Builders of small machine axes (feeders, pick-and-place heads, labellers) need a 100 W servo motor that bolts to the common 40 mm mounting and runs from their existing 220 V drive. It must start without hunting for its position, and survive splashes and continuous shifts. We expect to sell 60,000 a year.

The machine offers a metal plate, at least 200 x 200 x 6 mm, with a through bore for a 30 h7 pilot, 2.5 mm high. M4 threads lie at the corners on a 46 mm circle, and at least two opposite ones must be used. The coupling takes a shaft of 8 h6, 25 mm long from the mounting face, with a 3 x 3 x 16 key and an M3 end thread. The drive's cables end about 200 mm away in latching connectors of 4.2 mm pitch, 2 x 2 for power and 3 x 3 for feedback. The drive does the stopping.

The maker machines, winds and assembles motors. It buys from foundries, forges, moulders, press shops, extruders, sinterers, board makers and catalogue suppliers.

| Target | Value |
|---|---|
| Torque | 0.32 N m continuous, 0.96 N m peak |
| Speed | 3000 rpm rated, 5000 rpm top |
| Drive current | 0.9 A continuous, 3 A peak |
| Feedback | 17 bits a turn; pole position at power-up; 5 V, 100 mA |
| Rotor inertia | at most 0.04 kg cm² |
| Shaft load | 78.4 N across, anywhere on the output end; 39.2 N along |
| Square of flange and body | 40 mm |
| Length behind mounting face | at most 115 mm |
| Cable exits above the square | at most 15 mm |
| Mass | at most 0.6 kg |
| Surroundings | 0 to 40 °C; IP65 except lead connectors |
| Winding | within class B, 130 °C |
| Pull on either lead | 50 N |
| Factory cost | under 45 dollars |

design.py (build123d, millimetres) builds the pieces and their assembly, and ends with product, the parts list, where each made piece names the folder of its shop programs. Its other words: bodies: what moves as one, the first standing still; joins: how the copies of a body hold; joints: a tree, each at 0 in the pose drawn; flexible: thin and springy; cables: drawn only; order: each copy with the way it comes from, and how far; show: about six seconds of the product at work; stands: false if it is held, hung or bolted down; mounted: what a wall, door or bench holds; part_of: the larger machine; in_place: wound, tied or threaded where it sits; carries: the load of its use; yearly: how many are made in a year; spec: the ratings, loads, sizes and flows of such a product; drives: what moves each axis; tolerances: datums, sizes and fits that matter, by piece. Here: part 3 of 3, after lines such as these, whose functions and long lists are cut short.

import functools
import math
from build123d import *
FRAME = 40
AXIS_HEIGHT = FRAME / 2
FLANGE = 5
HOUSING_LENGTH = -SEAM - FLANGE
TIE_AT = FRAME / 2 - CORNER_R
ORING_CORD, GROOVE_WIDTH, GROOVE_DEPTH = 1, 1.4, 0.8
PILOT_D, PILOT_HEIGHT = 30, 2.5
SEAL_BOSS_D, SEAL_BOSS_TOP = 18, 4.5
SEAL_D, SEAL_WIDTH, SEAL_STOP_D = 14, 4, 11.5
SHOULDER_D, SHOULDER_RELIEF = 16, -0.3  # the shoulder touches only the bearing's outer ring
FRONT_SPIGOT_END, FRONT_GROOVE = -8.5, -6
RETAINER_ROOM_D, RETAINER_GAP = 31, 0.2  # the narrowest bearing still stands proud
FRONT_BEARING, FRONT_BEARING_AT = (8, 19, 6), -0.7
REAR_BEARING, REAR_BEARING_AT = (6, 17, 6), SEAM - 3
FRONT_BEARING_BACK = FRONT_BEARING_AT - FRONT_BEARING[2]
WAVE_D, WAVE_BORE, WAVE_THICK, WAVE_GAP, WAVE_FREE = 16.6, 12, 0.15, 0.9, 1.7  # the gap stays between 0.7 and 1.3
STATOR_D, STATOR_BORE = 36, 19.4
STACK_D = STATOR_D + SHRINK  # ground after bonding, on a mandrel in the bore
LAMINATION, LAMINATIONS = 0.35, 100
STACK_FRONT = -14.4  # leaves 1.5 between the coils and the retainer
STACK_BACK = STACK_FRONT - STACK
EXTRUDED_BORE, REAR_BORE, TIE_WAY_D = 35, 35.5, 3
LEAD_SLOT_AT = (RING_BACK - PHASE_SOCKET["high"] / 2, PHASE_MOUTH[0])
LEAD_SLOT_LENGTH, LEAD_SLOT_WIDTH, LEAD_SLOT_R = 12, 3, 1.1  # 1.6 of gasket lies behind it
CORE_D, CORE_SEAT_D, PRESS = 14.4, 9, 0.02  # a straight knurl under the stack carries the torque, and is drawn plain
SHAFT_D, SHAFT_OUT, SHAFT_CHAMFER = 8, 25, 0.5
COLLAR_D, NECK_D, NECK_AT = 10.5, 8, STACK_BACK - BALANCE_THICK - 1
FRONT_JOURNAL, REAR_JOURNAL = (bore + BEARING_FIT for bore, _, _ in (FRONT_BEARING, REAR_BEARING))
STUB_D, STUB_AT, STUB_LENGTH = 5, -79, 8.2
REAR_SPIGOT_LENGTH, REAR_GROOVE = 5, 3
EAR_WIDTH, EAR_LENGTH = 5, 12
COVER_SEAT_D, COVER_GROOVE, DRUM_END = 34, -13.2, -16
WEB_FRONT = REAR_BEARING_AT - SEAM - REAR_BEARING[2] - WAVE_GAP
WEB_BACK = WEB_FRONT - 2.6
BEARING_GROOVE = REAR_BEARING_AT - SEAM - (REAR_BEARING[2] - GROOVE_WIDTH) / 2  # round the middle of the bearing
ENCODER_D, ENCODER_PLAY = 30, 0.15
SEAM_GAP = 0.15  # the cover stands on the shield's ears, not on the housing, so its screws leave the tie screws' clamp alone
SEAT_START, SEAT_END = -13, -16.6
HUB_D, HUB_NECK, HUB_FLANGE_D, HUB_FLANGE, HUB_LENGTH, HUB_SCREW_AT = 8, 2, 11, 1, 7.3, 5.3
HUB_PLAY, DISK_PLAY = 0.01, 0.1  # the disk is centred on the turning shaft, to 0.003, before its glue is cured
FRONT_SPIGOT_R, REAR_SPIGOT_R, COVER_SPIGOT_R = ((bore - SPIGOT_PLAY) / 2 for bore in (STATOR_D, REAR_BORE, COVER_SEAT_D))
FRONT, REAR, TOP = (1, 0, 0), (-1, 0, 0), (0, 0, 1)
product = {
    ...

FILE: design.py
    "show": [{"move": {"shaft": 90}, "seconds": 0.7}, {"move": {"shaft": 180}, "seconds": 0.7}, {"move": {"shaft": -180}, "seconds": 1.4},
             {"move": {"shaft": 1080}, "seconds": 3.2, "steady": True}],
    "carries": [{"on": ["Shaft-1"], "newtons": 78.4}],
    "stands": False,
    "mounted": ["Front shield-1"],
    "part_of": "machine axis, with the servo drive that feeds and guards the motor",
    "tolerances": {
        "Front shield": {"general": "ISO 2768-mK", "datums": [[FRAME / 2 - 1, 0, -FLANGE], [FRONT_SPIGOT_R, 0, FRONT_GROOVE + 0.5]], "features": [
            {"at": [FRONT_SPIGOT_R, 0, FRONT_GROOVE + 0.5], "size": "h6"},
            {"at": [FRONT_SPIGOT_R - GROOVE_DEPTH, 0, FRONT_GROOVE - GROOVE_WIDTH / 2], "size": "h9"},
            {"at": [PILOT_D / 2, 0, PILOT_HEIGHT / 2], "size": "h7", "position": 0.04},
            {"at": [SEAL_D / 2, 0, SEAL_BOSS_TOP - 2], "size": "H8", "position": 0.05},
            {"at": [FRONT_BEARING[1] / 2, 0, FRONT_BEARING_BACK + 2], "size": "H7", "position": 0.02, "ra": 0.8},
            {"at": [SHOULDER_D / 2 + 0.5, 0, FRONT_BEARING_AT], "place": 0.03},
            {"at": [FRONT_BEARING[1] / 2 + 1, 0, FRONT_BEARING_BACK + RETAINER_GAP], "place": 0.03}]},
        "Housing": {"general": "ISO 2768-mK", "datums": [[FRAME / 2 - 1, 0, 0], [STATOR_D / 2, 0, STACK_FRONT]], "features": [
            {"at": [STATOR_D / 2, 0, STACK_FRONT], "size": "H7", "ra": 1.6},
            {"at": [REAR_BORE / 2, 0, 3 - HOUSING_LENGTH], "size": "H7", "position": 0.02, "ra": 1.6},
            {"at": [(STATOR_D + REAR_BORE) / 4, 0, STACK_BACK + FLANGE], "place": 0.05},
            {"at": [0, FRAME / 2 - 1, LEAD_SLOT_AT[0] + FLANGE - LEAD_SLOT_WIDTH / 2], "place": 0.1},
            {"at": [FRAME / 2 - 1, 0, -HOUSING_LENGTH], "place": 0.05}]},
        "Rear shield": {"general": "ISO 2768-mK", "datums": [[TIE_AT - 2, TIE_AT - 2, 0], [REAR_SPIGOT_R, 0, 1]], "features": [
            {"at": [REAR_SPIGOT_R, 0, 1], "size": "h6"},
            {"at": [REAR_SPIGOT_R - GROOVE_DEPTH, 0, REAR_GROOVE - GROOVE_WIDTH / 2], "size": "h9"},
            {"at": [COVER_SPIGOT_R, 0, COVER_GROOVE + 0.5], "size": "h7", "position": 0.05},
            {"at": [COVER_SPIGOT_R - GROOVE_DEPTH, 0, COVER_GROOVE - GROOVE_WIDTH / 2], "size": "h9"},
            {"at": [REAR_BEARING[1] / 2, 0, WEB_FRONT + 2], "size": "H6", "position": 0.02, "ra": 0.8},
            {"at": [REAR_BEARING[1] / 2, 0, BEARING_GROOVE + 2], "size": "H6", "position": 0.02, "ra": 0.8},
            {"at": [REAR_BEARING[1] / 2 + GROOVE_DEPTH, 0, BEARING_GROOVE - GROOVE_WIDTH / 2], "size": "H9"},
            {"at": [ENCODER_D / 2, 0, WEB_BACK - 1], "size": "H8", "position": 0.05},
            {"at": [WAVE_BORE / 2, 0, WEB_FRONT], "place": 0.03},
            {"at": [TIE_AT - 2, TIE_AT - 2, -EAR_LENGTH], "place": 0.05}]},
        "Encoder cover": {"general": "ISO 2768-mK", "datums": [[TIE_AT - 2, TIE_AT - 2, -EAR_LENGTH], [COVER_SEAT_D / 2, 0, SEAT_END + 2]], "features": [
            {"at": [COVER_SEAT_D / 2, 0, SEAT_END + 2], "size": "H8", "ra": 1.6},
            {"at": [FRAME / 2 - 1, 0, -SEAM_GAP], "place": 0.05}]},
        "Stator lamination": {"general": "ISO 2768-fH", "datums": [[0, STATOR_D / 2 - 1, 0], [0, STACK_D / 2, LAMINATION / 2]], "features": [
            {"at": [0, STACK_D / 2, LAMINATION / 2], "size": [-0.01, 0.01]}]},
        "Shaft": {"general": "ISO 2768-mK", "datums": [[COLLAR_D / 2 - 0.5, 0, FRONT_BEARING_BACK], [-FRONT_JOURNAL / 2, 0, FRONT_BEARING_BACK + 2]], "features": [
            {"at": [-SHAFT_D / 2, 0, SHAFT_OUT / 2], "size": "h6", "ra": 0.4},
            {"at": [-FRONT_JOURNAL / 2, 0, FRONT_BEARING_BACK + 2], "size": "js5", "ra": 0.4},
            {"at": [(CORE_SEAT_D + PRESS) / 2, 0, STACK_BACK - 1], "size": "js7"},
            {"at": [REAR_JOURNAL / 2, 0, REAR_BEARING_AT - 3], "size": "js5", "position": 0.01, "ra": 0.4},
            {"at": [NECK_D / 2 - 0.5, 0, REAR_BEARING_AT], "place": 0.05},
            {"at": [-STUB_D / 2, 0, STUB_AT - 2], "size": "h6", "position": 0.01}]},
        "Disk hub": {"general": "ISO 2768-fH", "datums": [[HUB_FLANGE_D / 2 - 0.5, 0, HUB_NECK + HUB_FLANGE], [(STUB_D + HUB_PLAY) / 2, 0, HUB_NECK]], "features": [
            {"at": [(STUB_D + HUB_PLAY) / 2, 0, HUB_NECK], "size": "H7"}]},
    },
    # The watts are those at the shaft, and IP65 holds for the body but not for the plugs
    "spec": {"grams": 500, "volts": 220, "watts": 100, "ip": 65, "rpm": 3000, "celsius": [0, 40],
             "mates": [["Front shield-1", "PCD 46"]],
             "loads": [{"joint": "shaft", "newton_metres": 0.96}, {"on": "Shaft-1", "newtons": 39.2, "way": REAR, "at": [SHAFT_OUT, 0, AXIS_HEIGHT]}]},
}
